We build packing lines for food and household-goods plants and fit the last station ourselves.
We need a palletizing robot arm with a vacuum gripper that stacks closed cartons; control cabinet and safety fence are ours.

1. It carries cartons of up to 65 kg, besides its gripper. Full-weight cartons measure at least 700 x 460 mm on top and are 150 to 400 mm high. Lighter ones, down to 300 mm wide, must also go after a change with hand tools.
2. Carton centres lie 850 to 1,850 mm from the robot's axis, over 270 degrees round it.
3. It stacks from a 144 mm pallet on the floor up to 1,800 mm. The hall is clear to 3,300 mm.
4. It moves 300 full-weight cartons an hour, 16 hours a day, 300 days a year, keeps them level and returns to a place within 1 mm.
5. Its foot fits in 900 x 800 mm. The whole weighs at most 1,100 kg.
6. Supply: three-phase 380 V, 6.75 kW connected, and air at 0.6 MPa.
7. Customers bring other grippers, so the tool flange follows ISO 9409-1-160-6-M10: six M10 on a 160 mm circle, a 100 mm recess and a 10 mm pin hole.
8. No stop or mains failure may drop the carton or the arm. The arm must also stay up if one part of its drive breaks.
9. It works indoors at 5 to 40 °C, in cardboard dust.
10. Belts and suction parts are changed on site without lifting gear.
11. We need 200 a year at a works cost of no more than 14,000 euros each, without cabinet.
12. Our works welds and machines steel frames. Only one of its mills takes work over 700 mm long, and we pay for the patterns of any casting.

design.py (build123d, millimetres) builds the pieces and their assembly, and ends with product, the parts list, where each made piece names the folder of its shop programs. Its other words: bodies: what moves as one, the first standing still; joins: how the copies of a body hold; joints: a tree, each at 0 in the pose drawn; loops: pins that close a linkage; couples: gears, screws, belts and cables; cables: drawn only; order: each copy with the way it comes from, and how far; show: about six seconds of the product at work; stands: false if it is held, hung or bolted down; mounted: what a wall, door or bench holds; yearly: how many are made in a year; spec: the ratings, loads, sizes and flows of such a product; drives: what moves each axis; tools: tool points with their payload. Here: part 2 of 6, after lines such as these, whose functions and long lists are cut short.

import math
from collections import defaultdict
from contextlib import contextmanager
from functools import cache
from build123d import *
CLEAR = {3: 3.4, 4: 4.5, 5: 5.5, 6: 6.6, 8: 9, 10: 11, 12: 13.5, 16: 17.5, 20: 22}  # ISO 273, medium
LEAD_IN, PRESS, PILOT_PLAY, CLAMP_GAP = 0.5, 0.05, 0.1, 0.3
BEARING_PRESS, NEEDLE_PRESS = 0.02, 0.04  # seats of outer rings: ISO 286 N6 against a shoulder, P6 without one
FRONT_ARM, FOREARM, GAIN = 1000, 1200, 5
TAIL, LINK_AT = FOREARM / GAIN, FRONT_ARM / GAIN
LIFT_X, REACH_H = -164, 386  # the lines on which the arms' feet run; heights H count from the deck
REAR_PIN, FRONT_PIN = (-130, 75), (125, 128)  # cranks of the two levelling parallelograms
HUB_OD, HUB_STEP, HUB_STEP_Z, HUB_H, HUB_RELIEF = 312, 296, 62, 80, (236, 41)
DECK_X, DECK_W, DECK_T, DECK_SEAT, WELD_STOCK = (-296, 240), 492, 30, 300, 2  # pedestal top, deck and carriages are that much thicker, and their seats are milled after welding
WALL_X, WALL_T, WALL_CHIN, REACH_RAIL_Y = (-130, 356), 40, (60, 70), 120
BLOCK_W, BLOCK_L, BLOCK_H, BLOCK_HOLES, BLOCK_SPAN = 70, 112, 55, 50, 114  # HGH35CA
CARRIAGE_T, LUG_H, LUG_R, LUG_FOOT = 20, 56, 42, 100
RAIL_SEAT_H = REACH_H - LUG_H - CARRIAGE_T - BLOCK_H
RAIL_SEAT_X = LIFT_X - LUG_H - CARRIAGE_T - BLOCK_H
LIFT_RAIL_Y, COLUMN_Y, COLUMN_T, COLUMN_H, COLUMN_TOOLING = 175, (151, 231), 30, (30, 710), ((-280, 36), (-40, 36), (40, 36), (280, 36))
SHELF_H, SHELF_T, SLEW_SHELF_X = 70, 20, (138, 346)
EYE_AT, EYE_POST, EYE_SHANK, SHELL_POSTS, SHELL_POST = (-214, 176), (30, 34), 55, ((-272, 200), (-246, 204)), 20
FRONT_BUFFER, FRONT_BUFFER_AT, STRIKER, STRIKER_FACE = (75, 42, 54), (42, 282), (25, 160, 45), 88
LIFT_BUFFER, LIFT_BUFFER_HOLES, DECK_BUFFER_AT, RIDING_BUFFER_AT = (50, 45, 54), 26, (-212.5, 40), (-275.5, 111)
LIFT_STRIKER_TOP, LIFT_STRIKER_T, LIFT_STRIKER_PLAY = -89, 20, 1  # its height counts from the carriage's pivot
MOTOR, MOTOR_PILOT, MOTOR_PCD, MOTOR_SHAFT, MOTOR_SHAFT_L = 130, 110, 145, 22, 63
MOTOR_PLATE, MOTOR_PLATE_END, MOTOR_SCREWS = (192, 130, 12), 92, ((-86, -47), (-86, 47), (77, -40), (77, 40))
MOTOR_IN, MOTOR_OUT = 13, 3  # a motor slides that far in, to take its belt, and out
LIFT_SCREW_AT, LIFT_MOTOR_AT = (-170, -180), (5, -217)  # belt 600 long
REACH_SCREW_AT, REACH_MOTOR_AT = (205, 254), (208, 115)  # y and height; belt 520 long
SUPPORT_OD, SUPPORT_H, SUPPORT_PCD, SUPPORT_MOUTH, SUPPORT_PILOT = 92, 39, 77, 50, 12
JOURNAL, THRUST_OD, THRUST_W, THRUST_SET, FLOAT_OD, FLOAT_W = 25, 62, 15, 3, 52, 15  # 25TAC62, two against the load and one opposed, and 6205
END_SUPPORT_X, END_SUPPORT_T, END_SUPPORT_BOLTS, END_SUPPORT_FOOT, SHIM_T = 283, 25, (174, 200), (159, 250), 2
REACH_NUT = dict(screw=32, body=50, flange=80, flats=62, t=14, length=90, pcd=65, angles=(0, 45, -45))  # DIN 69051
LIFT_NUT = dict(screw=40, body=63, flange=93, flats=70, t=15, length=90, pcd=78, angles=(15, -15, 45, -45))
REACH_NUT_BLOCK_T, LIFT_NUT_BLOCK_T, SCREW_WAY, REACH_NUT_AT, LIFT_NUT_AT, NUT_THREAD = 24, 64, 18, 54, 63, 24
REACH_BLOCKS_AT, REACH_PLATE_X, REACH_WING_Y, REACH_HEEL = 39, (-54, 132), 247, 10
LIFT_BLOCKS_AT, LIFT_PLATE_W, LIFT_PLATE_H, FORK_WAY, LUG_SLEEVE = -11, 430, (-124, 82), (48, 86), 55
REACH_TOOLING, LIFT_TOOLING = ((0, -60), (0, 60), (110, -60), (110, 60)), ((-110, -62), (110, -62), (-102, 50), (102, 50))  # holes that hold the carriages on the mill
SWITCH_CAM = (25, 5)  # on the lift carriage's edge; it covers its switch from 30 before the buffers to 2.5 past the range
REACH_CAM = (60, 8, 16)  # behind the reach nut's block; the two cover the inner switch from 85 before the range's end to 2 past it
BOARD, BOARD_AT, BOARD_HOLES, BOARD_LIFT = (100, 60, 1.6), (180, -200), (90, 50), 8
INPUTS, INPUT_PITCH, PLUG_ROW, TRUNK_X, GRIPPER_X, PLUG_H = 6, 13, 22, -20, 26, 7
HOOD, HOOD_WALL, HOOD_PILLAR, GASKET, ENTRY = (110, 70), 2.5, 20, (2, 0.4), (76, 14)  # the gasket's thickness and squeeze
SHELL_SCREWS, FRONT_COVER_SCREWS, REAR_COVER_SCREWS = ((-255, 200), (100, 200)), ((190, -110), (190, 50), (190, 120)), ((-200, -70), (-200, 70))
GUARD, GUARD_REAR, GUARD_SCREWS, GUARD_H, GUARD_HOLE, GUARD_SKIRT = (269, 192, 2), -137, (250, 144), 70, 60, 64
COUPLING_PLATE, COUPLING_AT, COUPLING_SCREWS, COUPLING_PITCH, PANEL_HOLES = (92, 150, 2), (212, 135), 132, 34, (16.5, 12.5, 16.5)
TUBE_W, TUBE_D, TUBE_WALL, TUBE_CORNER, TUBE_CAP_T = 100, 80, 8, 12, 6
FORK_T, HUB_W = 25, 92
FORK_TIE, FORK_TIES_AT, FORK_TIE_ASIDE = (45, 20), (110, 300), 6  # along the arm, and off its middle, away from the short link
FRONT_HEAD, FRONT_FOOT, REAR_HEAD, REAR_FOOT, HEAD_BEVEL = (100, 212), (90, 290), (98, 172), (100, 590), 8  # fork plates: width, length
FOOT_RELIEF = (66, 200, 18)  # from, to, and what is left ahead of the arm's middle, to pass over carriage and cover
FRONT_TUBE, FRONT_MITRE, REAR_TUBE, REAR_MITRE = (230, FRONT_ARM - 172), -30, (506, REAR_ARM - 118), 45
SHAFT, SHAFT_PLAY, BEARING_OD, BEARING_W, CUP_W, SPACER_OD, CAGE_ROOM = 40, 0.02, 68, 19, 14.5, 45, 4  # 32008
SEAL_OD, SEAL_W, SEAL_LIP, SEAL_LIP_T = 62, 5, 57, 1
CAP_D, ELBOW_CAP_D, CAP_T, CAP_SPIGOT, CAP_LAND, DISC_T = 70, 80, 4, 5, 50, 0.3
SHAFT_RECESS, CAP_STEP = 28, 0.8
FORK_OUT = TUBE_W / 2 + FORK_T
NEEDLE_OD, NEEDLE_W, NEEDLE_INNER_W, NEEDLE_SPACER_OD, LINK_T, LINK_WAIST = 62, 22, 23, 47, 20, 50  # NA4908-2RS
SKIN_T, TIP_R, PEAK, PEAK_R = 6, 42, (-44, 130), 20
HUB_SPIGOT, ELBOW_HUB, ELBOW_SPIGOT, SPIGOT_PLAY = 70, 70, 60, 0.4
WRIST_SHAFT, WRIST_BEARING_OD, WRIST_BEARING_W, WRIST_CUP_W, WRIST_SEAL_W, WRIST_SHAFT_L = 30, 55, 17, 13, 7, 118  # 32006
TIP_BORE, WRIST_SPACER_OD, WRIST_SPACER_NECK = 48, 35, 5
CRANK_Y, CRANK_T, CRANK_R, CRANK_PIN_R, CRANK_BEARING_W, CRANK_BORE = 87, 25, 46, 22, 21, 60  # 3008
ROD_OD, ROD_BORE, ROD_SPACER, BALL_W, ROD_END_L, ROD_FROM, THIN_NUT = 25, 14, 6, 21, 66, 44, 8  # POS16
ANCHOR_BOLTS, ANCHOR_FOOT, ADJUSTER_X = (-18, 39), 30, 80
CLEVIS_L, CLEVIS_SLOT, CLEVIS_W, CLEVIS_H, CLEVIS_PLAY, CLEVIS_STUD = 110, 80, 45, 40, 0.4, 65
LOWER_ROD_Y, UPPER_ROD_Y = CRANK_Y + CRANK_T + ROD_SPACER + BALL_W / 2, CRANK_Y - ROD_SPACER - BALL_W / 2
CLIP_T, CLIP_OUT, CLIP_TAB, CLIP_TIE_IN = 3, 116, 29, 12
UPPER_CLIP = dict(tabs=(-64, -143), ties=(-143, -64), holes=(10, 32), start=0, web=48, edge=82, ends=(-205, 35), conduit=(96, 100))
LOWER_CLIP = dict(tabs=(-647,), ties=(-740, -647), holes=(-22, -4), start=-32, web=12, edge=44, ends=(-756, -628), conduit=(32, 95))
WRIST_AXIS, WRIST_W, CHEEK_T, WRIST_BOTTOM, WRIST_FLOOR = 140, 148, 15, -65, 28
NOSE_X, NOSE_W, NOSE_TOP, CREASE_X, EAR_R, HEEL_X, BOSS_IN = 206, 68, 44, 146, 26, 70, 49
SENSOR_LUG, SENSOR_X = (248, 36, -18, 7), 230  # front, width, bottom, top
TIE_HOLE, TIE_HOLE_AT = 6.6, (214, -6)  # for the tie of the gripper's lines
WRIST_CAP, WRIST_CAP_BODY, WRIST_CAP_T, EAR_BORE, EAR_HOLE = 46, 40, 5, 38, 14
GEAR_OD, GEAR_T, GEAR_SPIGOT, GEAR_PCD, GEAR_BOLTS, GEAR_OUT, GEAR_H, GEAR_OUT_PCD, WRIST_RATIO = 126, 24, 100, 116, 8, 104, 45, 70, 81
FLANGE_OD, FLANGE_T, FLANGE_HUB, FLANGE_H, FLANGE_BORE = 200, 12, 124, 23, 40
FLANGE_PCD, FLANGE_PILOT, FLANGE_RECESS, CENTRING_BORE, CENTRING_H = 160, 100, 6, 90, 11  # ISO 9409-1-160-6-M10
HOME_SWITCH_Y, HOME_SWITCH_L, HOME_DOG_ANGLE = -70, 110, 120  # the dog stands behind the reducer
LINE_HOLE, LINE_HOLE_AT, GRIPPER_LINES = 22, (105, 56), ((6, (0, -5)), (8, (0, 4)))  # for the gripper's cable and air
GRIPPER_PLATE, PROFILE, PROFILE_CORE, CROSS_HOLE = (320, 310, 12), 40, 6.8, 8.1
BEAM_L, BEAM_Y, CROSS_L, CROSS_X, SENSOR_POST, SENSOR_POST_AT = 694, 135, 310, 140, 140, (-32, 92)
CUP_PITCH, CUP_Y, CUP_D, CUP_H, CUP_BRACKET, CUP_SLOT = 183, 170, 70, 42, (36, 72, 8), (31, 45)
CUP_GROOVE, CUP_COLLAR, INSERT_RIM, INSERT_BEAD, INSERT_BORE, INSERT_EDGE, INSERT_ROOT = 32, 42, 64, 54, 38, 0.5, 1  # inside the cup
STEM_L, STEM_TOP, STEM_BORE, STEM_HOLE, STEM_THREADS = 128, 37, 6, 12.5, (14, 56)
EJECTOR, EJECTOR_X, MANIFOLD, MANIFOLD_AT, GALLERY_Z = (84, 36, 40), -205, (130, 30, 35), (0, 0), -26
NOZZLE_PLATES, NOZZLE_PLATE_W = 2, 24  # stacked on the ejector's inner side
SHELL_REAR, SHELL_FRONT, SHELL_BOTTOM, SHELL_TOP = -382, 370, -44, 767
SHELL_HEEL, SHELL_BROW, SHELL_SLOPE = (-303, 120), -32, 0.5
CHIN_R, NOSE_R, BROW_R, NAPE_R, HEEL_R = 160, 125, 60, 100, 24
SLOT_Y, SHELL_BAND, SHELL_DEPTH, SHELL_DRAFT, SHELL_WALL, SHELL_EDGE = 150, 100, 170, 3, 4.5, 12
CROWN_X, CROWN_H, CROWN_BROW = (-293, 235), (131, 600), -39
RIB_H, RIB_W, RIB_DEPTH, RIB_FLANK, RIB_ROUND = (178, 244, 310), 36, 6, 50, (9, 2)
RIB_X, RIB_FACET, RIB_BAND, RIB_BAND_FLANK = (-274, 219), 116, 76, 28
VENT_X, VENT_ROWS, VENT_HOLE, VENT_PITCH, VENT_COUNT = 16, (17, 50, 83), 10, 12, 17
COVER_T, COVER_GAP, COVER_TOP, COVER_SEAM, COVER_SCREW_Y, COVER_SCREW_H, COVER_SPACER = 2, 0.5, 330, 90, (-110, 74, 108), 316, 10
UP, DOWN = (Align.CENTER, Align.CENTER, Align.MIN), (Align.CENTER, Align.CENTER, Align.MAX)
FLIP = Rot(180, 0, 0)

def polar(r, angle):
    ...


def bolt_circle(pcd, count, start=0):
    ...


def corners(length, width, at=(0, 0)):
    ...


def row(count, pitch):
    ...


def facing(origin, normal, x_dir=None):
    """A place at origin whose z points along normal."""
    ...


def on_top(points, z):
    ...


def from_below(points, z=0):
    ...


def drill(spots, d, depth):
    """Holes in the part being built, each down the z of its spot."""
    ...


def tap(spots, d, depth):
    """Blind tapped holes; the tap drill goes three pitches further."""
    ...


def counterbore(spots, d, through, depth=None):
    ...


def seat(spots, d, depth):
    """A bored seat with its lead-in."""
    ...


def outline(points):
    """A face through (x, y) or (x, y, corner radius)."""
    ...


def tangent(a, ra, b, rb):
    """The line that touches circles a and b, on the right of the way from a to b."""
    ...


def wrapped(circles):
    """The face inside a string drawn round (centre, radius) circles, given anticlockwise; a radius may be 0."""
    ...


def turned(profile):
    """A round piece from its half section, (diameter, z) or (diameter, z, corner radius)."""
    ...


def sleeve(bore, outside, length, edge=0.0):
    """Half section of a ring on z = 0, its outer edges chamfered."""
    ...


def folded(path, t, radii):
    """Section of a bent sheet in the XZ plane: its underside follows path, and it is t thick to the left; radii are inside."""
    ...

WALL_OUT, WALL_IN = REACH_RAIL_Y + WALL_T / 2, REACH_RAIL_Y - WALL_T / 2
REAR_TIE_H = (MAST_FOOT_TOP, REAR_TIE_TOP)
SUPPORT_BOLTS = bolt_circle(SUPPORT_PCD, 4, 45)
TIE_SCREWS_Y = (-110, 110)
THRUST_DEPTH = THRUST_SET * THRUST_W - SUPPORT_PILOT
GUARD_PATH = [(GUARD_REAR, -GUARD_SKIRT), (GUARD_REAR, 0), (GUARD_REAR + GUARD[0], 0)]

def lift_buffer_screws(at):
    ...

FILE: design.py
@cache
def make_motor_plate():
    """Its outer slots are open; the bay in its inner end clears the reach screw's fixed support when the belt is slack."""
    length, width, t = MOTOR_PLATE
    with BuildPart() as part:
        with BuildSketch() as plan:
            with Locations((MOTOR_PLATE_END - length / 2, 0)):
                Rectangle(length, width)
            chamfer(plan.vertices(), 14)
            for x, y in MOTOR_SCREWS:
                first, last = x - MOTOR_OUT, x + MOTOR_IN if x < 0 else MOTOR_PLATE_END
                with Locations(((first + last) / 2, y)):
                    SlotCenterToCenter(last - first, CLEAR[8], mode=Mode.SUBTRACT)
            with Locations((REACH_MOTOR_AT[1] + MOTOR_IN - REACH_SCREW_AT[1], 0)):
                Circle(SUPPORT_OD / 2 + 4, mode=Mode.SUBTRACT)
        extrude(amount=t)
        seat([Pos(0, 0, t)], MOTOR_PILOT, t)
        drill(on_top(bolt_circle(MOTOR_PCD, 4, 45), t), 8, t)
        tap([facing((MOTOR_PLATE_END, 0, t / 2), (1, 0, 0))], 6, 24)
    return part.part


@cache
def make_fixed_support():
    """Holds a matched set of thrust bearings down on their register; it stands just clear of the shelf, so that its screws clamp the outer rings."""
    with BuildPart() as part:
        add(turned([(THRUST_OD + 1, CLAMP_GAP), (SUPPORT_OD - 1, CLAMP_GAP), (SUPPORT_OD, CLAMP_GAP + LEAD_IN), (SUPPORT_OD, SUPPORT_H - LEAD_IN), (SUPPORT_OD - 1, SUPPORT_H),
                (SUPPORT_MOUTH, SUPPORT_H),
                    (SUPPORT_MOUTH, THRUST_DEPTH), (THRUST_OD, THRUST_DEPTH), (THRUST_OD, CLAMP_GAP + LEAD_IN)]))
        drill(on_top(SUPPORT_BOLTS, SUPPORT_H), CLEAR[8], SUPPORT_H)
    return part.part


@cache
def make_end_support():
    """Set with the nut run up to it: its shim takes up the error across the wall, and its wide holes that in height."""
    (y, h), t, rim, (low, high), sole = REACH_SCREW_AT, END_SUPPORT_T, FLOAT_OD / 2 + 12, END_SUPPORT_FOOT, WALL_OUT + SHIM_T
    with BuildPart() as part:
        extrude(outline([(sole, low), (WALL_OUT + t, low), (WALL_OUT + t, h - rim, 6), (y + rim, h - rim, 30), (y + rim, h + rim, 30), (y - rim, h + rim, 30),
                (y - rim, high, 8), (sole, high)]), t)
        seat(on_top([(y, h)], t), FLOAT_OD, t)
        drill([facing((sole, at, t / 2), (-1, 0, 0)) for at in END_SUPPORT_BOLTS], CLEAR[12], t - SHIM_T)
    return part.part


@cache
def make_support_shim():
    """Ground to the gap between wall and end support, from 1 to 3 thick."""
    low, high = END_SUPPORT_FOOT
    with BuildPart() as part:
        with Locations((0, (low + high) / 2)):
            Box(END_SUPPORT_T, high - low, SHIM_T, align=UP)
        drill(on_top([(0, h) for h in END_SUPPORT_BOLTS], SHIM_T), CLEAR[10], SHIM_T)
    return part.part


@cache
def make_slew_guard():
    """Covers the slew belt, and grips the cables where they leave their tube."""
    _, width, t = GUARD
    with BuildPart() as part:
        extrude(folded(GUARD_PATH, t, [t]), width / 2, both=True)
        drill([Pos(0, 0, t)], GUARD_HOLE, t)
        drill(on_top(corners(*GUARD_SCREWS), t), CLEAR[6], t)
    return part.part


@cache
def make_coupling_plate():
    """The arm's lines part here, so that they or the slew belt can be changed; the plugs for power and encoder differ in size."""
    width, height, t = COUPLING_PLATE
    with BuildPart() as part:
        with BuildSketch():
            RectangleRounded(width, height, 8)
        extrude(amount=t)
        for h, d in zip(row(3, COUPLING_PITCH), PANEL_HOLES):
            drill([Pos(0, h, t)], d, t)
        drill(on_top([(0, h) for h in row(2, COUPLING_SCREWS)], t), CLEAR[6], t)
    return part.part


# ================================================================ carriages
LUG_Y = HUB_W / 2 - FORK_T
REACH_BLOCKS = corners(BLOCK_SPAN, 2 * REACH_RAIL_Y, (REACH_BLOCKS_AT, 0))
LIFT_BLOCKS = corners(2 * LIFT_RAIL_Y, BLOCK_SPAN, (0, LIFT_BLOCKS_AT))
SCREW_WAY_Z = LIFT_BLOCKS_AT + (BLOCK_SPAN - BLOCK_HOLES) / 2 - LIFT_NUT_AT + LIFT_NUT_BLOCK_T
SCREW_WAYS = [(LIFT_SCREW_AT[1] + LIFT_RAIL_Y + x, SCREW_WAY_Z) for x in row(2, BLOCK_HOLES)]  # through the lift nut's block, to two screws of a guide block
DRIVER_WAY_AT = (LIFT_X - LIFT_SCREW_AT[0], LIFT_NUT_BLOCK_T - LIFT_NUT_AT)  # a groove under that block, in line with the rear arm's pivot screw
ANCHOR_Y = CRANK_Y + CRANK_T / 2
LIFT_STRIKER_Y = RIDING_BUFFER_AT[1] + LIFT_BUFFER[0] / 2


def block_screws(blocks):
    return [spot for block in blocks for spot in corners(BLOCK_HOLES, BLOCK_HOLES, block)]


def nut_screws(nut):
    return [polar(nut["pcd"] / 2, side + angle) for side in (0, 180) for angle in nut["angles"]]


def seat_edges(rail_y):
    """Across a carriage, the sides of the two seats for its blocks; the first seat's inner shoulder is the datum."""
    inner, outer = rail_y - BLOCK_W / 2, rail_y + BLOCK_W / 2 + 6
    return (-outer, -inner), (inner - 0.5, outer)


def block_seats(rail_y, turn=0):
    for a, b in seat_edges(rail_y):
        with Locations(Rot(0, 0, turn) * Pos(0, (a + b) / 2)):
            Box(400, b - a, WELD_STOCK, align=DOWN, mode=Mode.SUBTRACT)


@cache
def make_reach_carriage():
    """Its blocks' seats are z = 0. The heel behind its wing meets the inner buffer."""
    (x0, x1), side, t = REACH_PLATE_X, REACH_RAIL_Y + BLOCK_W / 2, CARRIAGE_T
    heel = [(x0 - REACH_HEEL, REACH_WING_Y, 6), (x0 - REACH_HEEL, side + REACH_HEEL, 6), (x0, side, 6)]
    plan = outline([(x0, -side, 6), (x1, -side, 6), (x1, side + 8, 10), (REACH_NUT_AT + 14, REACH_WING_Y, 10), *heel])
    with BuildPart() as part:
        extrude(Pos(0, 0, -WELD_STOCK) * plan, t + WELD_STOCK)
        block_seats(REACH_RAIL_Y)
        counterbore(on_top(block_screws(REACH_BLOCKS), t), 8, t)
        drill(on_top([(x, ANCHOR_Y) for x in ANCHOR_BOLTS], t), 10, t)
        drill(on_top(REACH_TOOLING, t), CLEAR[8], t + WELD_STOCK)
    return part.part


@cache
def make_lift_carriage():
    """Its blocks' seats are z = 0. The bay in its lower edge takes the striker, and the cams at its corners work the switches."""
    side, (low, high), (inner, outer), t = LIFT_PLATE_W / 2, LIFT_PLATE_H, FORK_WAY, CARRIAGE_T
    bay, cam, crest = LIFT_STRIKER_Y + LIFT_STRIKER_PLAY, SWITCH_CAM[0], side + SWITCH_CAM[1]
    edge = [(crest, low), (crest, low + cam), (side, low + cam), (side, high - cam), (crest, high - cam), (crest, high)]
    half = [(bay, LIFT_STRIKER_TOP, LIFT_STRIKER_PLAY), (bay, low, 2), *[(*corner, 2) for corner in edge],
            (outer, high, 8), (outer, -30, 12), (inner, -30, 12), (inner, LUG_FOOT / 2 + 10, 6)]
    with BuildPart() as part:
        extrude(Pos(0, 0, -WELD_STOCK) * outline([*half, *[(-x, y, r) for x, y, r in half[::-1]]]), t + WELD_STOCK)
        block_seats(LIFT_RAIL_Y, 90)
        counterbore(on_top(block_screws(LIFT_BLOCKS), t), 8, t)
        drill(on_top(LIFT_TOOLING, t), CLEAR[8], t + WELD_STOCK)
    return part.part


@cache
def make_striker():
    """Welded under the reach carriage, between its blocks; it meets the front buffers."""
    with BuildPart() as part:
        Box(*STRIKER, align=DOWN)
    return part.part


@cache
def make_lift_striker():
    """Welded from both sides into the lift carriage's bay, and drawn from the slew axis. Its tongue meets the deck's buffers; its back carries the two that meet the lift stops."""
    length, width, _ = LIFT_BUFFER
    rear, face, front, tongue = RIDING_BUFFER_AT[0] - width / 2, LIFT_X - LUG_H, DECK_BUFFER_AT[0] + width / 2, DECK_BUFFER_AT[1] + length / 2
    half = [(rear, LIFT_STRIKER_Y, 2), (face, LIFT_STRIKER_Y, 2), (face, tongue + 20, 10), (front, tongue, 6)]
    with BuildPart() as part:
        extrude(outline([*half, *[(x, -y, r) for x, y, r in half[::-1]]]), LIFT_STRIKER_T)
        drill(on_top(lift_buffer_screws(RIDING_BUFFER_AT), LIFT_STRIKER_T), 6, LIFT_STRIKER_T)
    return part.part


@cache
def make_lug_sleeve():
    """Welded between the lift carriage's lugs, so that the pivot's screws clamp solid metal."""
    return turned(sleeve(SHAFT + 1, LUG_SLEEVE, 2 * LUG_Y, LEAD_IN))


@cache
def make_pivot_lug():
    with BuildPart() as part:
        extrude(wrapped([((-LUG_FOOT / 2, -LUG_H), 0), ((LUG_FOOT / 2, -LUG_H), 0), ((0, 0), LUG_R)]), FORK_T)
        seat([Pos(0, 0, FORK_T)], SHAFT, FORK_T)
    return part.part


def nut_block(nut, foot, edge, width, t, turn):
    """The block of a ball nut: its foot lies that far under the bore."""
    with BuildPart() as part:
        extrude(outline([(-width / 2, -foot), (width / 2, -foot), (width / 2, edge, 4), (-width / 2, edge, 4)]), t)
        seat([Pos(0, 0, t)], nut["body"], t)
        tap([Rot(0, 0, turn) * Pos(x, y, t) for x, y in nut_screws(nut)], 8, NUT_THREAD)
    return part.part


@cache
def make_reach_nut_block():
    return nut_block(REACH_NUT, RAIL_SEAT_H + BLOCK_H - WELD_STOCK - REACH_SCREW_AT[1], 42, 80, REACH_NUT_BLOCK_T, 90)


@cache
def make_reach_cam():
    """Welded to the back of the nut's block, flush with the side that the switches see."""
    with BuildPart() as part:
        Box(*REACH_CAM, align=(Align.MAX, Align.MIN, Align.CENTER))
    return part.part


@cache
def make_lift_nut_block():
    """Nearly as long as the nut's body, so that the nut stays square to its screw under the arm's weight."""
    foot, edge, width = LIFT_SCREW_AT[0] - LIFT_X + LUG_H, 37, 94
    with BuildPart() as part:
        add(nut_block(LIFT_NUT, foot, edge, width, LIFT_NUT_BLOCK_T, 0))
        drill([facing((x, edge, z), (0, 1, 0)) for x, z in SCREW_WAYS], SCREW_WAY, foot + edge)
        with Locations((0, *DRIVER_WAY_AT)):
            Box(width, SCREW_WAY, SCREW_WAY, mode=Mode.SUBTRACT)
    return part.part


@cache
def make_levelling_anchor():
    """Slides on the reach carriage under its adjusting screw, to set the flange level."""
    (x, y), top, t = REAR_PIN, ANCHOR_FOOT - LUG_H, CRANK_T
    with BuildPart() as part:
        extrude(outline([(-84, -LUG_H), (ADJUSTER_X, -LUG_H), (ADJUSTER_X, top), (-42, top, 6), (x + 28, y + 22, 20), (x - 30, y + 22, 20), (x - 20, y - 22, 20)]), t)
        drill(on_top([REAR_PIN], t), 16, t)
        drill([facing((at, top, t / 2), (0, 1, 0)) for at in ANCHOR_BOLTS], 13.5, ANCHOR_FOOT)
        tap([facing((ADJUSTER_X, MOTOR_PLATE[2] / 2 - LUG_H, t / 2), (1, 0, 0))], 6, 18)
    return part.part


# ================================================================ arms
def fork_plate(size, bores, clip=None, bevel=0, relief=None):
    """A cheek with its pivot at the origin, reaching along x; each bore takes a taper roller bearing, and a seal against a lip."""
    width, length = size
    mouths = on_top([(x, 0) for x in bores], FORK_T)
    with BuildPart() as part:
        extrude(wrapped([((length, -width / 2), 0), ((length, width / 2), 0), ((0, 0), width / 2)]), FORK_T)
        if relief:
            extrude(relief, FORK_T, mode=Mode.SUBTRACT)
        if bevel:
            chamfer(part.edges().group_by(Axis.X)[-1].sort_by(Axis.Z)[-1], bevel)
        drill(mouths, SEAL_LIP, FORK_T)
        seat(mouths, BEARING_OD, FORK_OUT - BEARING_AT)
        drill(mouths, SEAL_OD, FORK_T - SEAL_LIP_T)
        if clip:
            tap(on_top([(-s, -n) for s in clip["tabs"] for n in clip["holes"]], FORK_T), 6, 12)
    return part.part


@cache
def make_front_head_plate():
    return fork_plate(FRONT_HEAD, [0], UPPER_CLIP, HEAD_BEVEL)

def foot_relief(side):
    (start, end, left), edge = FOOT_RELIEF, FRONT_FOOT[0] / 2 + 1
    run = 1.5 * (edge - left)
    return outline([(start - run, side * edge), (start, side * left, 40), (end, side * left, 40), (end + run, side * edge)])


@cache
def make_front_foot_plate():
    return fork_plate(FRONT_FOOT, [0], relief=foot_relief(-1))


@cache
def make_far_foot_plate():
    return fork_plate(FRONT_FOOT, [0], relief=foot_relief(1))


@cache
def make_rear_head_plate():
    return fork_plate(REAR_HEAD, [0], bevel=HEAD_BEVEL)


@cache
def make_rear_foot_plate():
    return fork_plate(REAR_FOOT, [0, LINK_AT], bevel=HEAD_BEVEL)


@cache
def make_fork_tie():
    """Welded between the cheeks of a foot, beside their bearings and before these are bored; it carries the taper rollers' thrust from cup to cup."""
    with BuildPart() as part:
        Box(*FORK_TIE, TUBE_W)
    return part.part


def mitre(end, angle):
    return facing((end, 0, 0), (*polar(1, -angle), 0), (0, 0, 1))


def arm_tube(start, end, angle):
    """Square at the foot, and mitred at the head to clear the forearm."""
    with BuildSketch(Plane.YZ.offset(start)) as section:
        RectangleRounded(TUBE_D, TUBE_W, TUBE_CORNER)
        RectangleRounded(TUBE_D - 2 * TUBE_WALL, TUBE_W - 2 * TUBE_WALL, TUBE_CORNER - TUBE_WALL, mode=Mode.SUBTRACT)
    extrude(section.sketch, end + TUBE_D - start, dir=(1, 0, 0))
    split(bisect_by=Plane(mitre(end, angle)), keep=Keep.BOTTOM)


LOWER_CLIP_HOLES = [(FRONT_ARM + s, n) for s in LOWER_CLIP["tabs"] for n in LOWER_CLIP["holes"]]


@cache
def make_front_arm_tube():
    with BuildPart() as part:
        arm_tube(*FRONT_TUBE, FRONT_MITRE)
        drill(on_top(LOWER_CLIP_HOLES, TUBE_W / 2), 6, TUBE_WALL)
    return part.part


@cache
def make_rear_arm_tube():
    with BuildPart() as part:
        arm_tube(*REAR_TUBE, REAR_MITRE)
    return part.part


def tube_cap(length):
    with BuildPart() as part:
        with BuildSketch():
            RectangleRounded(TUBE_W - 6, length - 6, TUBE_CORNER - 3)
            Circle(3, mode=Mode.SUBTRACT)  # vent
        extrude(amount=TUBE_CAP_T)
    return part.part


@cache
def make_tube_cap():
    return tube_cap(TUBE_D)


@cache
def make_front_mitre_cap():
    return tube_cap(round(TUBE_D / math.cos(math.radians(FRONT_MITRE))) - 2)


@cache
def make_mitre_cap():
    return tube_cap(round(TUBE_D / math.cos(math.radians(REAR_MITRE))) - 3)


@cache
def make_short_link():
    with BuildPart() as part:
        with BuildSketch() as plan:
            with Locations((0, 0), (TAIL, 0)):
                Circle(LUG_R)
            with Locations((TAIL / 2, 0)):
                Rectangle(TAIL, LINK_WAIST)
            fillet(plan.vertices().filter_by(lambda v: abs(v.Y) > 1), 30)
        extrude(amount=LINK_T)
        seat([Pos(0, 0, LINK_T)], NEEDLE_OD - NEEDLE_PRESS, LINK_T)
        seat([Pos(TAIL, 0, LINK_T)], SHAFT, LINK_T)
    return part.part


# The forearm is a welded box: two sides, a flat belly, a back bent over the elbow, and three hubs.
PEAK_CENTRE = (PEAK[0], PEAK[1] - PEAK_R)
BOX_IN = HUB_W - 2 * SKIN_T
STRIP_SHORT = math.sqrt(TIP_R**2 - (TIP_R - SKIN_T) ** 2)  # a strip ends where its inner face meets a hub


def back_path():
    """The inner face of the forearm's back: start, bend, end."""
    inner, peak = TIP_R - SKIN_T, PEAK_R - SKIN_T
    (a, b), (c, d) = ([Vector(*p) for p in line] for line in (tangent(PEAK_CENTRE, peak, (-TAIL, 0), inner)[::-1], tangent((FOREARM, 0), inner, PEAK_CENTRE, peak)[::-1]))
    rise, fall = (b - a).normalized(), (d - c).normalized()
    bend = b + rise * ((c - b).cross(fall).Z / rise.cross(fall).Z)
    return [(p.X, p.Y) for p in (a + rise * STRIP_SHORT, bend, d - fall * STRIP_SHORT)]


@cache
def make_forearm_side():
    with BuildPart() as part:
        extrude(wrapped([((-TAIL, 0), TIP_R), ((FOREARM, 0), TIP_R), (PEAK_CENTRE, PEAK_R)]), SKIN_T)
        drill(on_top([(-TAIL, 0), (FOREARM, 0)], SKIN_T), HUB_SPIGOT + SPIGOT_PLAY, SKIN_T)
        drill(on_top([(0, 0)], SKIN_T), ELBOW_SPIGOT + SPIGOT_PLAY, SKIN_T)
    return part.part


@cache
def make_forearm_belly():
    with BuildPart() as part:
        Box(TAIL + FOREARM - 2 * STRIP_SHORT, BOX_IN, SKIN_T, align=UP)
        drill([Pos(0, 0, SKIN_T)], 6, SKIN_T)  # vent
    return part.part


@cache
def make_forearm_back():
    with BuildPart() as part:
        extrude(folded(back_path(), SKIN_T, [PEAK_R - SKIN_T]), BOX_IN / 2, both=True)
    return part.part


def hub(outside, spigot, bore):
    """A hub that stands between the forearm's sides; bore is the half section of its hole, from the middle out."""
    half = [*bore, (spigot - 1, HUB_W / 2), (spigot, HUB_W / 2 - LEAD_IN), (spigot, BOX_IN / 2), (outside, BOX_IN / 2)]
    return turned([*half, *[(d, -z) for d, z in half[::-1]]])


PLAIN_BORE = [(SHAFT, HUB_W / 2 - LEAD_IN), (SHAFT + 1, HUB_W / 2)]
WRIST_BEARING_AT = HUB_W / 2 - WRIST_SEAL_W - WRIST_BEARING_W


@cache
def make_tail_hub():
    return hub(2 * TIP_R, HUB_SPIGOT, PLAIN_BORE)


@cache
def make_elbow_hub():
    return hub(ELBOW_HUB, ELBOW_SPIGOT, PLAIN_BORE)


@cache
def make_tip_hub():
    return hub(2 * TIP_R, HUB_SPIGOT, [(TIP_BORE, WRIST_BEARING_AT), (WRIST_BEARING_OD, WRIST_BEARING_AT), (WRIST_BEARING_OD, HUB_W / 2 - LEAD_IN), (WRIST_BEARING_OD + 1, HUB_W / 2)])


# ================================================================ pivots
SEAL_AT = TUBE_W / 2 + SEAL_LIP_T
BEARING_AT = SEAL_AT + SEAL_W + CAGE_ROOM
CONE_OUT = BEARING_AT + BEARING_W
SHAFT_SHORT = CAP_STEP + 0.5  # of the cap's land, so that the cap clamps the rings
SHAFT_END = CONE_OUT + DISC_T - SHAFT_SHORT
CRANK_OUT = CRANK_Y + CRANK_T
WRIST_CAP_END, WRIST_CAP_FLOOR = HUB_W / 2 - WRIST_SEAL_W - WRIST_W / 2, WRIST_SHAFT_L / 2 + 2 - WRIST_W / 2


def shaft(d, start, end, thread, recess=0):
    """recess: the depth to which the caps' spigots enter its ends."""
    ends = [Pos(0, 0, end), Pos(0, 0, start) * FLIP]
    with BuildPart() as part:
        with Locations((0, 0, start)):
            Cylinder((d - SHAFT_PLAY) / 2, end - start, align=UP)
        chamfer(part.edges().filter_by(GeomType.CIRCLE), LEAD_IN if recess else 1)
        if recess:
            seat(ends, SHAFT_RECESS, recess)
        tap(ends, thread, recess + 2 * thread + 2)
    return part.part


@cache
def make_pivot_shaft():
    return shaft(SHAFT, -SHAFT_END, SHAFT_END, 12, CAP_SPIGOT)


@cache
def make_elbow_shaft():
    return shaft(SHAFT, SHAFT_SHORT - CRANK_OUT, SHAFT_END, 12, CAP_SPIGOT)


@cache
def make_wrist_shaft():
    return shaft(WRIST_SHAFT, -WRIST_SHAFT_L / 2, WRIST_SHAFT_L / 2, 10)


def spacer(length, outside=SPACER_OD):
    return turned(sleeve(SHAFT + 0.1, outside, length, LEAD_IN))


@cache
def make_pivot_spacer():
    return spacer(BEARING_AT - HUB_W / 2)


@cache
def make_needle_spacer():
    """One of the two is faced to suit, so that they and the inner ring fill the gap between the lugs."""
    return spacer(LUG_Y - NEEDLE_INNER_W / 2, NEEDLE_SPACER_OD)


@cache
def make_link_spacer():
    return spacer(BEARING_AT - LINK_T / 2)


@cache
def make_crank_spacer():
    return spacer(CRANK_OUT - CRANK_BEARING_W - CONE_OUT - DISC_T, CAP_LAND)


@cache
def make_wrist_spacer():
    """Stands between the two cones, and is faced to suit for a light preload; its waist keeps it on the axis until the shaft is in."""
    bore, neck, waist, end = WRIST_SHAFT + 0.1, WRIST_SPACER_OD, TIP_BORE - 1, WRIST_BEARING_AT
    half = [(waist, end - WRIST_SPACER_NECK), (neck, end - WRIST_SPACER_NECK), (neck, end - LEAD_IN), (neck - 1, end), (bore, end)]
    return turned([*half, *[(d, -z) for d, z in half[::-1]]])


def countersink(d, top):
    """Half section of a hole for an ISO 10642 screw, from the face down."""
    return [(2.25 * d, top), (CLEAR[d], top - (2.25 * d - CLEAR[d]) / 2)]


def cap(d):
    """Presses on the inner ring and covers the bearing; its spigot enters the shaft, and its step centres the sealing disc."""
    spigot, step_d = SHAFT_RECESS - PILOT_PLAY, SHAFT - PILOT_PLAY
    return turned([(CLEAR[12], -CAP_SPIGOT), (spigot - 1, -CAP_SPIGOT), (spigot, LEAD_IN - CAP_SPIGOT), (spigot, -CAP_STEP), (step_d, -CAP_STEP), (step_d, 0), (CAP_LAND, 0),
                   (CAP_LAND, 0.5), (d, 0.5), (d, CAP_T - 1), (d - 2, CAP_T), *countersink(12, CAP_T)])


@cache
def make_pivot_cap():
    return cap(CAP_D)


@cache
def make_elbow_cap():
    return cap(ELBOW_CAP_D)


@cache
def make_wrist_cap():
    """A flanged sleeve in the wrist's cheek that carries the shaft's end and presses on the inner ring."""
    end, floor, body = WRIST_CAP_END, WRIST_CAP_FLOOR, WRIST_CAP_BODY - 0.03
    return turned([(CLEAR[10], floor), (WRIST_SHAFT, floor), (WRIST_SHAFT, end + LEAD_IN), (WRIST_SHAFT + 1, end), (body - 2, end), (body, end + 1), (body, -WRIST_CAP_T),
                   (WRIST_CAP - 0.4, -WRIST_CAP_T), (WRIST_CAP - 0.4, -1), (WRIST_CAP - 2.4, 0), *countersink(10, 0)])


# ================================================================ levelling links
UPPER_ROD_END = FOREARM - CLEVIS_L - 2 * THIN_NUT
EAR_Y = (WRIST_W - CHEEK_T) / 2
CLEVIS_SET_SCREW = facing((0, CLEVIS_H / 2, (EAR_Y - UPPER_ROD_Y + BALL_W / 2 + CLEVIS_W / 2) / 2), (0, 1, 0))


@cache
def make_triangle_plate():
    t = CRANK_T
    with BuildPart() as part:
        extrude(wrapped([((0, 0), CRANK_R), (FRONT_PIN, CRANK_PIN_R), (REAR_PIN, CRANK_PIN_R)]), t)
        extrude(outline([(-84, 66, 10), (0, 52, 30), (40, 62, 12), (84, 106, 8)]), t, mode=Mode.SUBTRACT)
        drill([FLIP], CRANK_BORE, t)
        seat([FLIP], BEARING_OD - BEARING_PRESS, CRANK_BEARING_W)
        drill(from_below([FRONT_PIN, REAR_PIN]), 16, t)
    return part.part


def rod(start, end):
    with BuildPart() as part:
        with BuildSketch(Plane.YZ.offset(start)):
            Circle(ROD_OD / 2)
            Circle(ROD_BORE / 2, mode=Mode.SUBTRACT)
        extrude(amount=end - start)
        drill([facing((start, 0, 0), (-1, 0, 0)), facing((end, 0, 0), (1, 0, 0))], 16, 32)
    return part.part


@cache
def make_lower_rod():
    return rod(ROD_FROM, FRONT_ARM - ROD_FROM)


@cache
def make_upper_rod():
    return rod(ROD_FROM, UPPER_ROD_END)


@cache
def make_rod_spacer():
    return turned(sleeve(16.2, 22, ROD_SPACER, LEAD_IN))


def clevis_slot():
    with BuildSketch(Plane.XZ) as slot:
        with Locations((CLEVIS_SLOT - 60, EAR_Y - UPPER_ROD_Y)):
            RectangleRounded(120, BALL_W + CLEVIS_PLAY, 8.5)
    return slot.sketch


@cache
def make_clevis():
    """Straddles the wrist's far ear; its pin is at the origin and the rod lies along x."""
    with BuildPart() as part:
        extrude(wrapped([((CLEVIS_L, -CLEVIS_H / 2), 0), ((CLEVIS_L, CLEVIS_H / 2), 0), ((0, 0), CLEVIS_H / 2)]), CLEVIS_W / 2, both=True)
        extrude(clevis_slot(), CLEVIS_H, both=True, mode=Mode.SUBTRACT)
        seat([Pos(0, 0, CLEVIS_W / 2)], 16, CLEVIS_W)
        drill([CLEVIS_SET_SCREW], 6, CLEVIS_H / 2)
        drill([facing((CLEVIS_L, 0, 0), (1, 0, 0))], 16, CLEVIS_L - CLEVIS_SLOT + 4)
    return part.part


def clip_path(clip, rise):
    return [(clip["start"], 0), (clip["web"], 0), (clip["web"], rise), (clip["edge"], rise)]


def conduit_bracket(clip, rise):
    """Tabs on the arm, a web and a spine to which the conduit is tied; y runs down the arm."""
    ends, tabs = sorted(-s for s in clip["ends"]), [-s for s in clip["tabs"]]
    with BuildPart() as part:
        extrude(Pos(0, ends[0], 0) * folded(clip_path(clip, rise), CLIP_T, [CLIP_T] * 2), ends[1] - ends[0], dir=(0, 1, 0))
        with BuildPart(mode=Mode.INTERSECT):
            with Locations(*[(clip["web"], y, 0) for y in tabs]):
                Box(200, CLIP_TAB, 200)
            with Locations((clip["web"] + 8, 0, 0)):
                Box(100, 2000, 200, align=(Align.MIN, Align.CENTER, Align.CENTER))
        drill(on_top([(n, y) for n in clip["holes"] for y in tabs], CLIP_T), CLEAR[6], CLIP_T)
        drill(on_top([(clip["edge"] - CLIP_TIE_IN, -s) for s in clip["ties"]], rise + CLIP_T), 5.5, CLIP_T)
    return part.part


UPPER_CLIP_RISE, LOWER_CLIP_RISE = CLIP_OUT - FORK_OUT, CLIP_OUT - TUBE_W / 2


@cache
def make_upper_conduit_bracket():
    return conduit_bracket(UPPER_CLIP, UPPER_CLIP_RISE)


@cache
def make_lower_conduit_bracket():
    return conduit_bracket(LOWER_CLIP, LOWER_CLIP_RISE)


# ================================================================ wrist; x ahead, y up, z toward the near side
WRIST_SOLE = facing((WRIST_AXIS, WRIST_BOTTOM, 0), (0, -1, 0))
NOSE_PLACE = facing((NOSE_X - 2, 0, 0), (1, 0, 0), (0, 0, -1))
CABLE_BRACKET_HOLES = [(x, y) for x in (-11, 11) for y in (20, 34)]
CABLE_BRACKET_PATH = [(12, 0), (52, 0), (86, 40), (70, 60)]


def wrist_room(out=0.0):
    """The room between the cheeks; with out, as a core whose prints stand that far beyond the casting."""
    inner, floor = WRIST_W / 2 - CHEEK_T, WRIST_BOTTOM + WRIST_FLOOR
    front = NOSE_X - CHEEK_T
    plan = [(-TIP_R - 1 - out, -inner), (CREASE_X, -inner, 12), (front, 1 - NOSE_W / 2, 12), (front, NOSE_W / 2 - 1, 12), (CREASE_X, inner, 12), (-TIP_R - 1 - out, inner)]
    side = [(-TIP_R - 1 - out, WRIST_BOTTOM - 4 - out), (HEEL_X + 4, WRIST_BOTTOM - 4 - out), (HEEL_X + 4, floor, 8), (front + 1, floor), (front + 1, 160 + out),
            (-TIP_R - 1 - out, 160 + out)]
    with BuildPart() as room:
        extrude(Plane.XZ * outline(plan), 300, both=True)
        extrude(outline(side), inner, both=True, mode=Mode.INTERSECT)
        with Locations(Pos(0, 0, BOSS_IN), FLIP * Pos(0, 0, BOSS_IN)):
            Cone(TIP_R - 10, TIP_R - 4, inner - BOSS_IN, align=UP, mode=Mode.SUBTRACT)
        extrude(Pos(0, 0, -WRIST_W / 2) * outline([(-TIP_R - 1 - out, 25 - 0.44 * out), (78, 79, 14), (78, 160 + out), (-TIP_R - 1 - out, 160 + out)]),
                CHEEK_T)  # way for the clevis
    return room.part


@cache
def wrist_block(stock=0.0):
    """The outside of the casting, drafted both ways from its middle plane, with stock under the sole."""
    front, width, low, high = SENSOR_LUG
    bottom = WRIST_BOTTOM - 2
    side = wrapped([((0, 0), TIP_R + 1), ((HEEL_X + 8, bottom + 8), 8), ((NOSE_X - 4, bottom + 4), 4), ((NOSE_X - 20, NOSE_TOP), 20), (FRONT_PIN, EAR_R + 1)])
    plan = [(-60, -WRIST_W / 2), (CREASE_X, -WRIST_W / 2), (NOSE_X + 6, 4.4 - NOSE_W / 2), (NOSE_X + 6, NOSE_W / 2 - 4.4), (CREASE_X, WRIST_W / 2), (-60, WRIST_W / 2)]
    with BuildPart() as part:
        for way in (1, -1):
            extrude(side, way * WRIST_W / 2, taper=1)
            if stock:
                extrude(outline([(HEEL_X + 6, bottom - stock), (NOSE_X - 3, bottom - stock), (NOSE_X - 3, bottom + 8), (HEEL_X + 6, bottom + 8)]), way * WRIST_W / 2, taper=1)
        extrude(Plane.XZ * outline(plan), 300, both=True, mode=Mode.INTERSECT)
        lug = outline([(NOSE_X - 10, low), (front, low, 5), (front, high, 5), (NOSE_X - 10, high)])
        for way in (1, -1):
            extrude(lug, way * width / 2, taper=1)
    return part.part


def nose_flat():
    with BuildSketch(NOSE_PLACE) as flat:
        with Locations((0, SENSOR_LUG[3] + 2 + 35)):
            RectangleRounded(100, 70, 10.5)
    return flat.sketch


@cache
def make_wrist_housing():
    sides = [Pos(0, 0, WRIST_W / 2), FLIP * Pos(0, 0, WRIST_W / 2)]
    with BuildPart() as part:
        add(wrist_block())
        add(wrist_room(), mode=Mode.SUBTRACT)
        with Locations(WRIST_SOLE):
            Box(300, 200, 10, align=UP, mode=Mode.SUBTRACT)
        seat([WRIST_SOLE], GEAR_SPIGOT, WRIST_FLOOR + 1)
        tap([WRIST_SOLE * Pos(x, y) for x, y in bolt_circle(GEAR_PCD, GEAR_BOLTS, 22.5)], 6, 16)
        drill(sides, WRIST_CAP_BODY, WRIST_W / 2)
        seat(sides, WRIST_CAP, WRIST_CAP_T)
        seat([Pos(*FRONT_PIN, -WRIST_W / 2) * FLIP], EAR_BORE - PRESS, CHEEK_T + 1)
        drill([Pos(*FRONT_PIN, WRIST_W / 2)], EAR_HOLE, CHEEK_T + 1)
        drill([facing((SENSOR_X, SENSOR_LUG[2] - 1, 0), (0, -1, 0))], 12, 30)
        drill([Pos(*TIE_HOLE_AT, WRIST_W / 2)], TIE_HOLE, WRIST_W)
        extrude(nose_flat(), 5, mode=Mode.SUBTRACT)
        drill([NOSE_PLACE * Pos(x, y) for x, y in CABLE_BRACKET_HOLES], 5, CHEEK_T)
    return part.part


@cache
def make_cable_bracket():
    with BuildPart() as part:
        extrude(folded(CABLE_BRACKET_PATH, CLIP_T, [CLIP_T] * 2), 20, both=True)
        drill(on_top([(y, x) for x, y in CABLE_BRACKET_HOLES], CLIP_T), CLEAR[5], CLIP_T)
        _, (x0, z0), (x1, z1), _ = CABLE_BRACKET_PATH
        over = (SENSOR_X - NOSE_X + 2) / z1  # for the home switch's lead
        drill([facing((x0 + over * (x1 - x0), 0, over * z1), (z1 - z0, 0, x0 - x1))], 12, CLIP_T)
    return part.part


# ================================================================ gripper
FLANGE_BOLTS, FLANGE_DOWEL = bolt_circle(FLANGE_PCD, 6, 30), (FLANGE_PCD / 2, 0)
CENTRING_SEAT = FLANGE_PILOT - SHAFT_PLAY - PRESS
HOME_DOG = polar(SENSOR_X - WRIST_AXIS, HOME_DOG_ANGLE)
FRAME_BOLTS, CROSS_BOLTS = corners(2 * CROSS_X, 2 * BEAM_Y), corners(2 * CROSS_X, 100)
MANIFOLD_BOLTS = [(MANIFOLD_AT[0] + x, MANIFOLD_AT[1]) for x in row(2, MANIFOLD[0] - 14)]
GALLERY, MANIFOLD_END = 7, facing((-MANIFOLD[0] / 2, 0, GALLERY_Z), (-1, 0, 0))
CUP_HOLDER_H = 10
CUP_LIP, CUP_WAIST, CUP_FOLD = (CUP_D - 3, CUP_HOLDER_H - CUP_H), (CUP_D - 24, -22), (CUP_D - 8, -14.5)  # diameter and height, on the inside
EJECTOR_PORT_Y = EJECTOR[1] / 2 + NOZZLE_PLATES * NOZZLE_PLATE_W
MANIFOLD_SIDES = [facing((x, j * MANIFOLD[1] / 2, GALLERY_Z), (0, j, 0)) for j in (-1, 1) for x in (-24, 0, 24, 48)]  # off the middle, so that the tubes clear the photocell's post


@cache
def make_tool_flange():
    """Its face is z = 0, with the standard's recess, threads and pin hole below and a register for the reducer above."""
    with BuildPart() as part:
        add(turned([(0, 0), (FLANGE_OD - 2, 0), (FLANGE_OD, 1), (FLANGE_OD, FLANGE_T - 1), (FLANGE_OD - 2, FLANGE_T), (FLANGE_HUB, FLANGE_T),
                    (FLANGE_HUB, FLANGE_H - 1), (FLANGE_HUB - 2, FLANGE_H), (0, FLANGE_H)]))
        seat([FLIP], FLANGE_PILOT, FLANGE_RECESS)
        seat([Pos(0, 0, FLANGE_H)], FLANGE_BORE, FLANGE_H)
        counterbore(from_below(bolt_circle(GEAR_OUT_PCD, 6), FLANGE_RECESS), 8, FLANGE_H)
        drill(on_top(FLANGE_BOLTS, FLANGE_T), 10, FLANGE_T)
        seat(from_below([FLANGE_DOWEL]), 10, FLANGE_T)
        drill(on_top([HOME_DOG], FLANGE_T), 8, FLANGE_T)
    return part.part


@cache
def make_centring_ring():
    """Pressed into the gripper plate, it is the gripper's spigot."""
    return turned(sleeve(CENTRING_BORE, FLANGE_PILOT - SHAFT_PLAY, CENTRING_H, LEAD_IN))


@cache
def make_gripper_plate():
    length, width, t = GRIPPER_PLATE
    with BuildPart() as part:
        with BuildSketch():
            RectangleRounded(length, width, 6)
        extrude(amount=t)
        drill([Pos(0, 0, t)], CENTRING_BORE, t)
        seat([Pos(0, 0, t)], CENTRING_SEAT, FLANGE_RECESS)
        drill(on_top(FLANGE_BOLTS, t), CLEAR[10], t)
        seat(on_top([FLANGE_DOWEL], t), 10, t)
        drill(on_top([*FRAME_BOLTS, *CROSS_BOLTS], t), CLEAR[8], t)
        counterbore(on_top([SENSOR_POST_AT], t), 8, t, 8.5)
        counterbore(on_top(MANIFOLD_BOLTS, t), 6, t)
        drill(on_top([LINE_HOLE_AT], t), LINE_HOLE, t)
    return part.part


def profile_points():
    """A 40 x 40 aluminium profile with four 8 mm slots."""
    half = PROFILE / 2
    slot = [(4.1, half), (4.1, 16), (10, 16), (10, 13.5), (4.5, 8)]
    side = [(half, half - 2), (half - 2, half), *slot, *[(-x, y) for x, y in slot[::-1]]]
    return [tuple(round(v, 3) for v in tuple(Vector(x, y).rotate(Axis.Z, turn))[:2]) for turn in (0, 90, 180, 270) for x, y in side]


def profile(length):
    extrude(Plane.YZ * outline(profile_points()), length / 2, both=True)
    drill([facing((length / 2, 0, 0), (1, 0, 0))], PROFILE_CORE, length)


@cache
def make_gripper_beam():
    with BuildPart() as part:
        profile(BEAM_L)
    return part.part


@cache
def make_cross_beam():
    with BuildPart() as part:
        profile(CROSS_L)
        drill(on_top([(j * BEAM_Y, 0) for j in (-1, 1)], PROFILE / 2), CROSS_HOLE, PROFILE)
    return part.part


@cache
def make_sensor_post():
    with BuildPart() as part:
        profile(SENSOR_POST)
        drill([facing((i * SENSOR_POST / 2, 0, 0), (i, 0, 0)) for i in (-1, 1)], 8, 20)
    return part.part


@cache
def make_cup_bracket():
    """Its stem hole is at the origin; y points in toward the beam. Turned round, it sets the cups inside the beams, for cartons 400 wide and less."""
    width, length, t = CUP_BRACKET
    with BuildPart() as part:
        with BuildSketch():
            with Locations((0, length / 2 - 17)):
                RectangleRounded(width, length, 4)
            with Locations((0, sum(CUP_SLOT) / 2)):
                SlotCenterToCenter(CUP_SLOT[1] - CUP_SLOT[0], CLEAR[8], rotation=90, mode=Mode.SUBTRACT)
        extrude(amount=t)
        drill([Pos(0, 0, t)], STEM_HOLE, t)
    return part.part


@cache
def make_cup_stem():
    """A tube threaded M12 at both ends."""
    return turned(sleeve(STEM_BORE, 12, STEM_L, 1))


def cup_wall(d, end):
    """Where the cup's inside is d across, between its waist and end."""
    return d, CUP_WAIST[1] + (end[1] - CUP_WAIST[1]) * (d - CUP_WAIST[0]) / (end[0] - CUP_WAIST[0])


@cache
def make_cup_insert():
    """Buttoned into a cup's waist, it backs the lower cone, so that the lip cannot draw in under load and the vacuum works on the whole mouth."""
    rim, bead = cup_wall(INSERT_RIM, CUP_LIP), cup_wall(INSERT_BEAD, CUP_FOLD)
    low, high = rim[1] - INSERT_EDGE, bead[1] + 2 * INSERT_EDGE
    return turned([(INSERT_RIM - 6, low), (INSERT_RIM, low), rim, (*CUP_WAIST, INSERT_ROOT), bead, (INSERT_BEAD, high), (INSERT_BORE, high), (INSERT_BORE, CUP_WAIST[1])])


@cache
def make_manifold():
    """One gallery from the ejector, and four outlets to each side."""
    length, width, height = MANIFOLD
    with BuildPart() as part:
        Box(length, width, height, align=DOWN)
        tap(on_top([(x - MANIFOLD_AT[0], 0) for x, _ in MANIFOLD_BOLTS], 0), 6, 13)
        drill(MANIFOLD_SIDES, GALLERY, width / 2)
        drill([MANIFOLD_END], GALLERY, length - 13)
        drill([*MANIFOLD_SIDES, MANIFOLD_END], 10, 10)
    return part.part


# ================================================================ covers
NOSE_H = SHELL_TOP - SHELL_SLOPE * (SHELL_FRONT - SHELL_BROW)
RIM = [(SHELL_HEEL[0], SHELL_BOTTOM, HEEL_R), (SHELL_FRONT, SHELL_BOTTOM, CHIN_R), (SHELL_FRONT, NOSE_H, NOSE_R), (SHELL_BROW, SHELL_TOP, BROW_R), (SHELL_REAR, SHELL_TOP, NAPE_R),
        (SHELL_REAR, SHELL_HEEL[1], HEEL_R)]
LEAN = math.tan(math.radians(SHELL_DRAFT))
VENTS = [(VENT_X + VENT_PITCH * (k + j / 2), h + (j - 0.5) * VENT_HOLE) for h in VENT_ROWS for j in (0, 1) for k in range(VENT_COUNT)]


def facet(way, crown, rim):
    """The plane from an edge of the crown down to the band; way points outward in the side view."""
    way = Vector(*way).normalized()
    high, low = Vector(*crown).dot(way), Vector(*rim).dot(way) - SHELL_BAND * LEAN
    middle = way * (high + low) / 2 + Vector(0, 0, (SHELL_BAND + SHELL_DEPTH) / 2)
    return Plane(middle, (-way.Y, way.X, 0), way * (SHELL_DEPTH - SHELL_BAND) + Vector(0, 0, low - high))


FRONT_FACET = facet((1, 0), (CROWN_X[1], 0), (SHELL_FRONT, 0))
VENT_FACET = facet((0, -1), (0, CROWN_H[0]), (0, SHELL_BOTTOM))
BAND_RIB_FLOOR = facing((SHELL_FRONT - RIB_BAND * LEAN, 0, RIB_BAND), (1, 0, LEAN / 3), (0, 1, 0))
FACETS = [FRONT_FACET, VENT_FACET, facet((-1, 0), (CROWN_X[0], 0), (SHELL_REAR, 0)), facet((0, 1), (0, CROWN_H[1]), (0, SHELL_TOP)),
          facet((SHELL_SLOPE, 1), (CROWN_BROW, CROWN_H[1]), (SHELL_BROW, SHELL_TOP))]


@cache
def shell_body(inset=0.0, skirt=0.0):
    """The near shell as a solid, its skin set in by inset; it stands on its rim at z = 0, or skirt lower."""
    below, rounds = 40, defaultdict(list)
    with BuildPart() as part:
        rim = offset(outline(RIM), below * LEAN - SHELL_EDGE, mode=Mode.PRIVATE).face()
        extrude(Pos(0, 0, -below) * rim, SHELL_DEPTH + below - SHELL_EDGE, dir=(0, 0, 1), taper=SHELL_DRAFT)
        for plane in FACETS:
            split(bisect_by=plane.offset(-SHELL_EDGE), keep=Keep.BOTTOM)
        offset(amount=SHELL_EDGE - inset, kind=Kind.ARC)  # rounds every crease
        split(bisect_by=Plane.XY.offset(-skirt), keep=Keep.TOP)
        grow, flank_width = 2 * inset * math.tan(math.radians(RIB_FLANK / 2)), RIB_DEPTH / math.tan(math.radians(RIB_FLANK))
        for h in RIB_H:
            for place, length in ((Pos(sum(RIB_X) / 2, h, SHELL_DEPTH), RIB_X[1] - RIB_X[0]), (FRONT_FACET.location * Pos(h, 0) * Rot(0, 0, 90), RIB_FACET)):
                with BuildSketch(place * Pos(0, 0, -inset)):
                    RectangleRounded(length + grow, RIB_W + grow, flank_width + 3 + grow / 2)
                rib = extrude(amount=-RIB_DEPTH, taper=90 - RIB_FLANK, mode=Mode.PRIVATE)
                add(rib, mode=Mode.SUBTRACT)
                for face in rib.faces().filter_by(Plane(place)):
                    on_skin = abs(Plane(place).to_local_coords(face.center()).Z + inset) < 1
                    rounds[on_skin] += [edge @ 0.5 for edge in face.edges()]
            with BuildSketch(BAND_RIB_FLOOR * Pos(h, -RIB_BAND / 2 - 10, -inset)):  # runs out through the rim, to leave the tool
                Rectangle(RIB_W - 8 + 2 * inset * math.tan(math.radians(RIB_BAND_FLANK / 2)), RIB_BAND + 40)
            extrude(amount=RIB_DEPTH, taper=RIB_BAND_FLANK - 90, mode=Mode.SUBTRACT)
        for on_skin, radius in ((True, RIB_ROUND[0] - inset), (False, RIB_ROUND[1] + inset)):
            fillet(part.edges().filter_by(lambda edge: min((edge @ 0.5 - point).length for point in rounds[on_skin]) < 0.01), radius)
    return part.part


def vent_spots():
    normal = VENT_FACET.z_dir
    return [facing((x, h, VENT_FACET.origin.Z - normal.Y * (h - VENT_FACET.origin.Y) / normal.Z), tuple(normal)) for x, h in VENTS]


def shell_holes():
    """(place, diameter) of the screw holes and the eye post's hole in the band."""
    top = [(facing((x, SHELL_TOP + 1, y - SLOT_Y), (0, 1, 0)), d) for (x, y), d in [*((p, 8) for p in SHELL_POSTS), (EYE_AT, EYE_POST[0] + 4)]]
    return top + [(facing((x, SHELL_BOTTOM - 1, y - SLOT_Y), (0, -1, 0)), 8) for x, y in SHELL_SCREWS]


@cache
def make_near_shell():
    with BuildPart() as part:
        add(shell_body())
        add(shell_body(SHELL_WALL, 1), mode=Mode.SUBTRACT)
        drill([spot * Pos(0, 0, 1) for spot in vent_spots()], VENT_HOLE, SHELL_WALL + 2)
        for spot, d in shell_holes():
            drill([spot], d, 14)
    return part.part

@cache
def make_far_shell():
    with BuildPart() as part:
        add(mirror(make_near_shell(), Plane.XY, mode=Mode.PRIVATE))
    return part.part


# The covers between the shells are drawn in the robot's own directions, from the deck's middle.
COVER_END, NECK_GAP = 60, 2
FRONT_COVER_PATH = [(COVER_END, SHELL_BOTTOM), (SHELL_FRONT, SHELL_BOTTOM), (SHELL_FRONT, COVER_TOP)]
REAR_TIE_X = RAIL_SEAT_X - 6 - SHELF_T / 2
REAR_COVER_PATH = [(REAR_TIE_X + 10, REAR_TIE_H[1] + COVER_T), (SHELL_REAR, REAR_TIE_H[1] + COVER_T), (SHELL_REAR, SHELL_HEEL[1]), (SHELL_HEEL[0], SHELL_BOTTOM),
        (-COVER_END, SHELL_BOTTOM)]


def middle_cover(path, radii, y0, y1, screws):
    with BuildPart() as part:
        extrude(Pos(0, y0 + COVER_GAP, 0) * folded(path, COVER_T, radii), y1 - y0 - 2 * COVER_GAP, dir=(0, 1, 0))
        drill([Pos(0, 0, SHELL_BOTTOM) * FLIP], HUB_STEP + 2 * NECK_GAP, COVER_T)
        drill([spot for spot in screws if y0 < spot.position.Y < y1], 8, COVER_T)
    return part.part


FRONT_COVER_SPOTS = from_below(FRONT_COVER_SCREWS, SHELL_BOTTOM) + [facing((SHELL_FRONT, y, COVER_SCREW_H), (1, 0, 0)) for y in COVER_SCREW_Y]
REAR_COVER_SPOTS = from_below(REAR_COVER_SCREWS, SHELL_BOTTOM) + on_top([(REAR_TIE_X, y) for y in TIE_SCREWS_Y], REAR_TIE_H[1] + COVER_T)


@cache
def make_front_cover():
    return middle_cover(FRONT_COVER_PATH, [CHIN_R - COVER_T], -SLOT_Y, COVER_SEAM, FRONT_COVER_SPOTS)


@cache
def make_front_strip():
    return middle_cover(FRONT_COVER_PATH, [CHIN_R - COVER_T], COVER_SEAM, SLOT_Y, FRONT_COVER_SPOTS)


@cache
def make_rear_cover():
    return middle_cover(REAR_COVER_PATH, [COVER_T] * 3, -SLOT_Y, SLOT_Y, REAR_COVER_SPOTS)


@cache
def make_junction_board():
    length, width, t = BOARD
    with BuildPart() as part:
        Box(length, width, t, align=UP)
        drill(on_top(corners(*BOARD_HOLES), t), 3.2, t)
    return part.part


HOOD_ROOF = BOARD_LIFT + BOARD[2] + HOOD_PILLAR
ENTRY_LINES = ([(4, (x, 0)) for x in row(INPUTS, INPUT_PITCH)], [(8, (TRUNK_X, 0)), (6, (GRIPPER_X, 0))])


@cache
def make_board_hood():
    """Shuts the junction board in against the deck, which is z = 0; the plugs pass through its two windows, and split strips then grip and seal their leads."""
    (length, width), wall, rim = HOOD, HOOD_WALL, GASKET[0] - GASKET[1]
    with BuildPart() as part:
        with BuildSketch(Plane.XY.offset(rim)):
            RectangleRounded(length, width, 2 * wall)
        extrude(amount=HOOD_ROOF + wall - rim)
        offset(amount=-wall, openings=part.faces().sort_by(Axis.Z)[0])
        with BuildSketch(Plane.XY.offset(HOOD_ROOF)):
            with Locations((0, -PLUG_ROW), (0, PLUG_ROW)):
                RectangleRounded(*ENTRY, 3)
        extrude(amount=wall, mode=Mode.SUBTRACT)
        drill(on_top(corners(*BOARD_HOLES), HOOD_ROOF + wall), CLEAR[3], wall)
    return part.part


@cache
def make_hood_gasket():
    (length, width), wall = HOOD, HOOD_WALL
    with BuildPart() as part:
        with BuildSketch():
            RectangleRounded(length + wall, width + wall, 2.5 * wall)
            RectangleRounded(length - 3 * wall, width - 3 * wall, wall / 2, mode=Mode.SUBTRACT)
        extrude(amount=GASKET[0])
    return part.part


# ================================================================ bought parts, drawn to their outside sizes
def hexagon(flats, height, z=0.0):
    with BuildSketch(Plane.XY.offset(z)) as section:
        RegularPolygon(flats / 2, 6, major_radius=False)
    return section.sketch, height


def shank(d, length):
    return [(0, -length), (d - 1.2, -length), (d, 0.6 - length)]


def socket_screw(d, length, head, top, key):
    with BuildPart() as part:
        add(turned([*shank(d, length), *head, (0, top)]))
        extrude(*hexagon(key, -0.5 * d, top), mode=Mode.SUBTRACT)
    return part.part
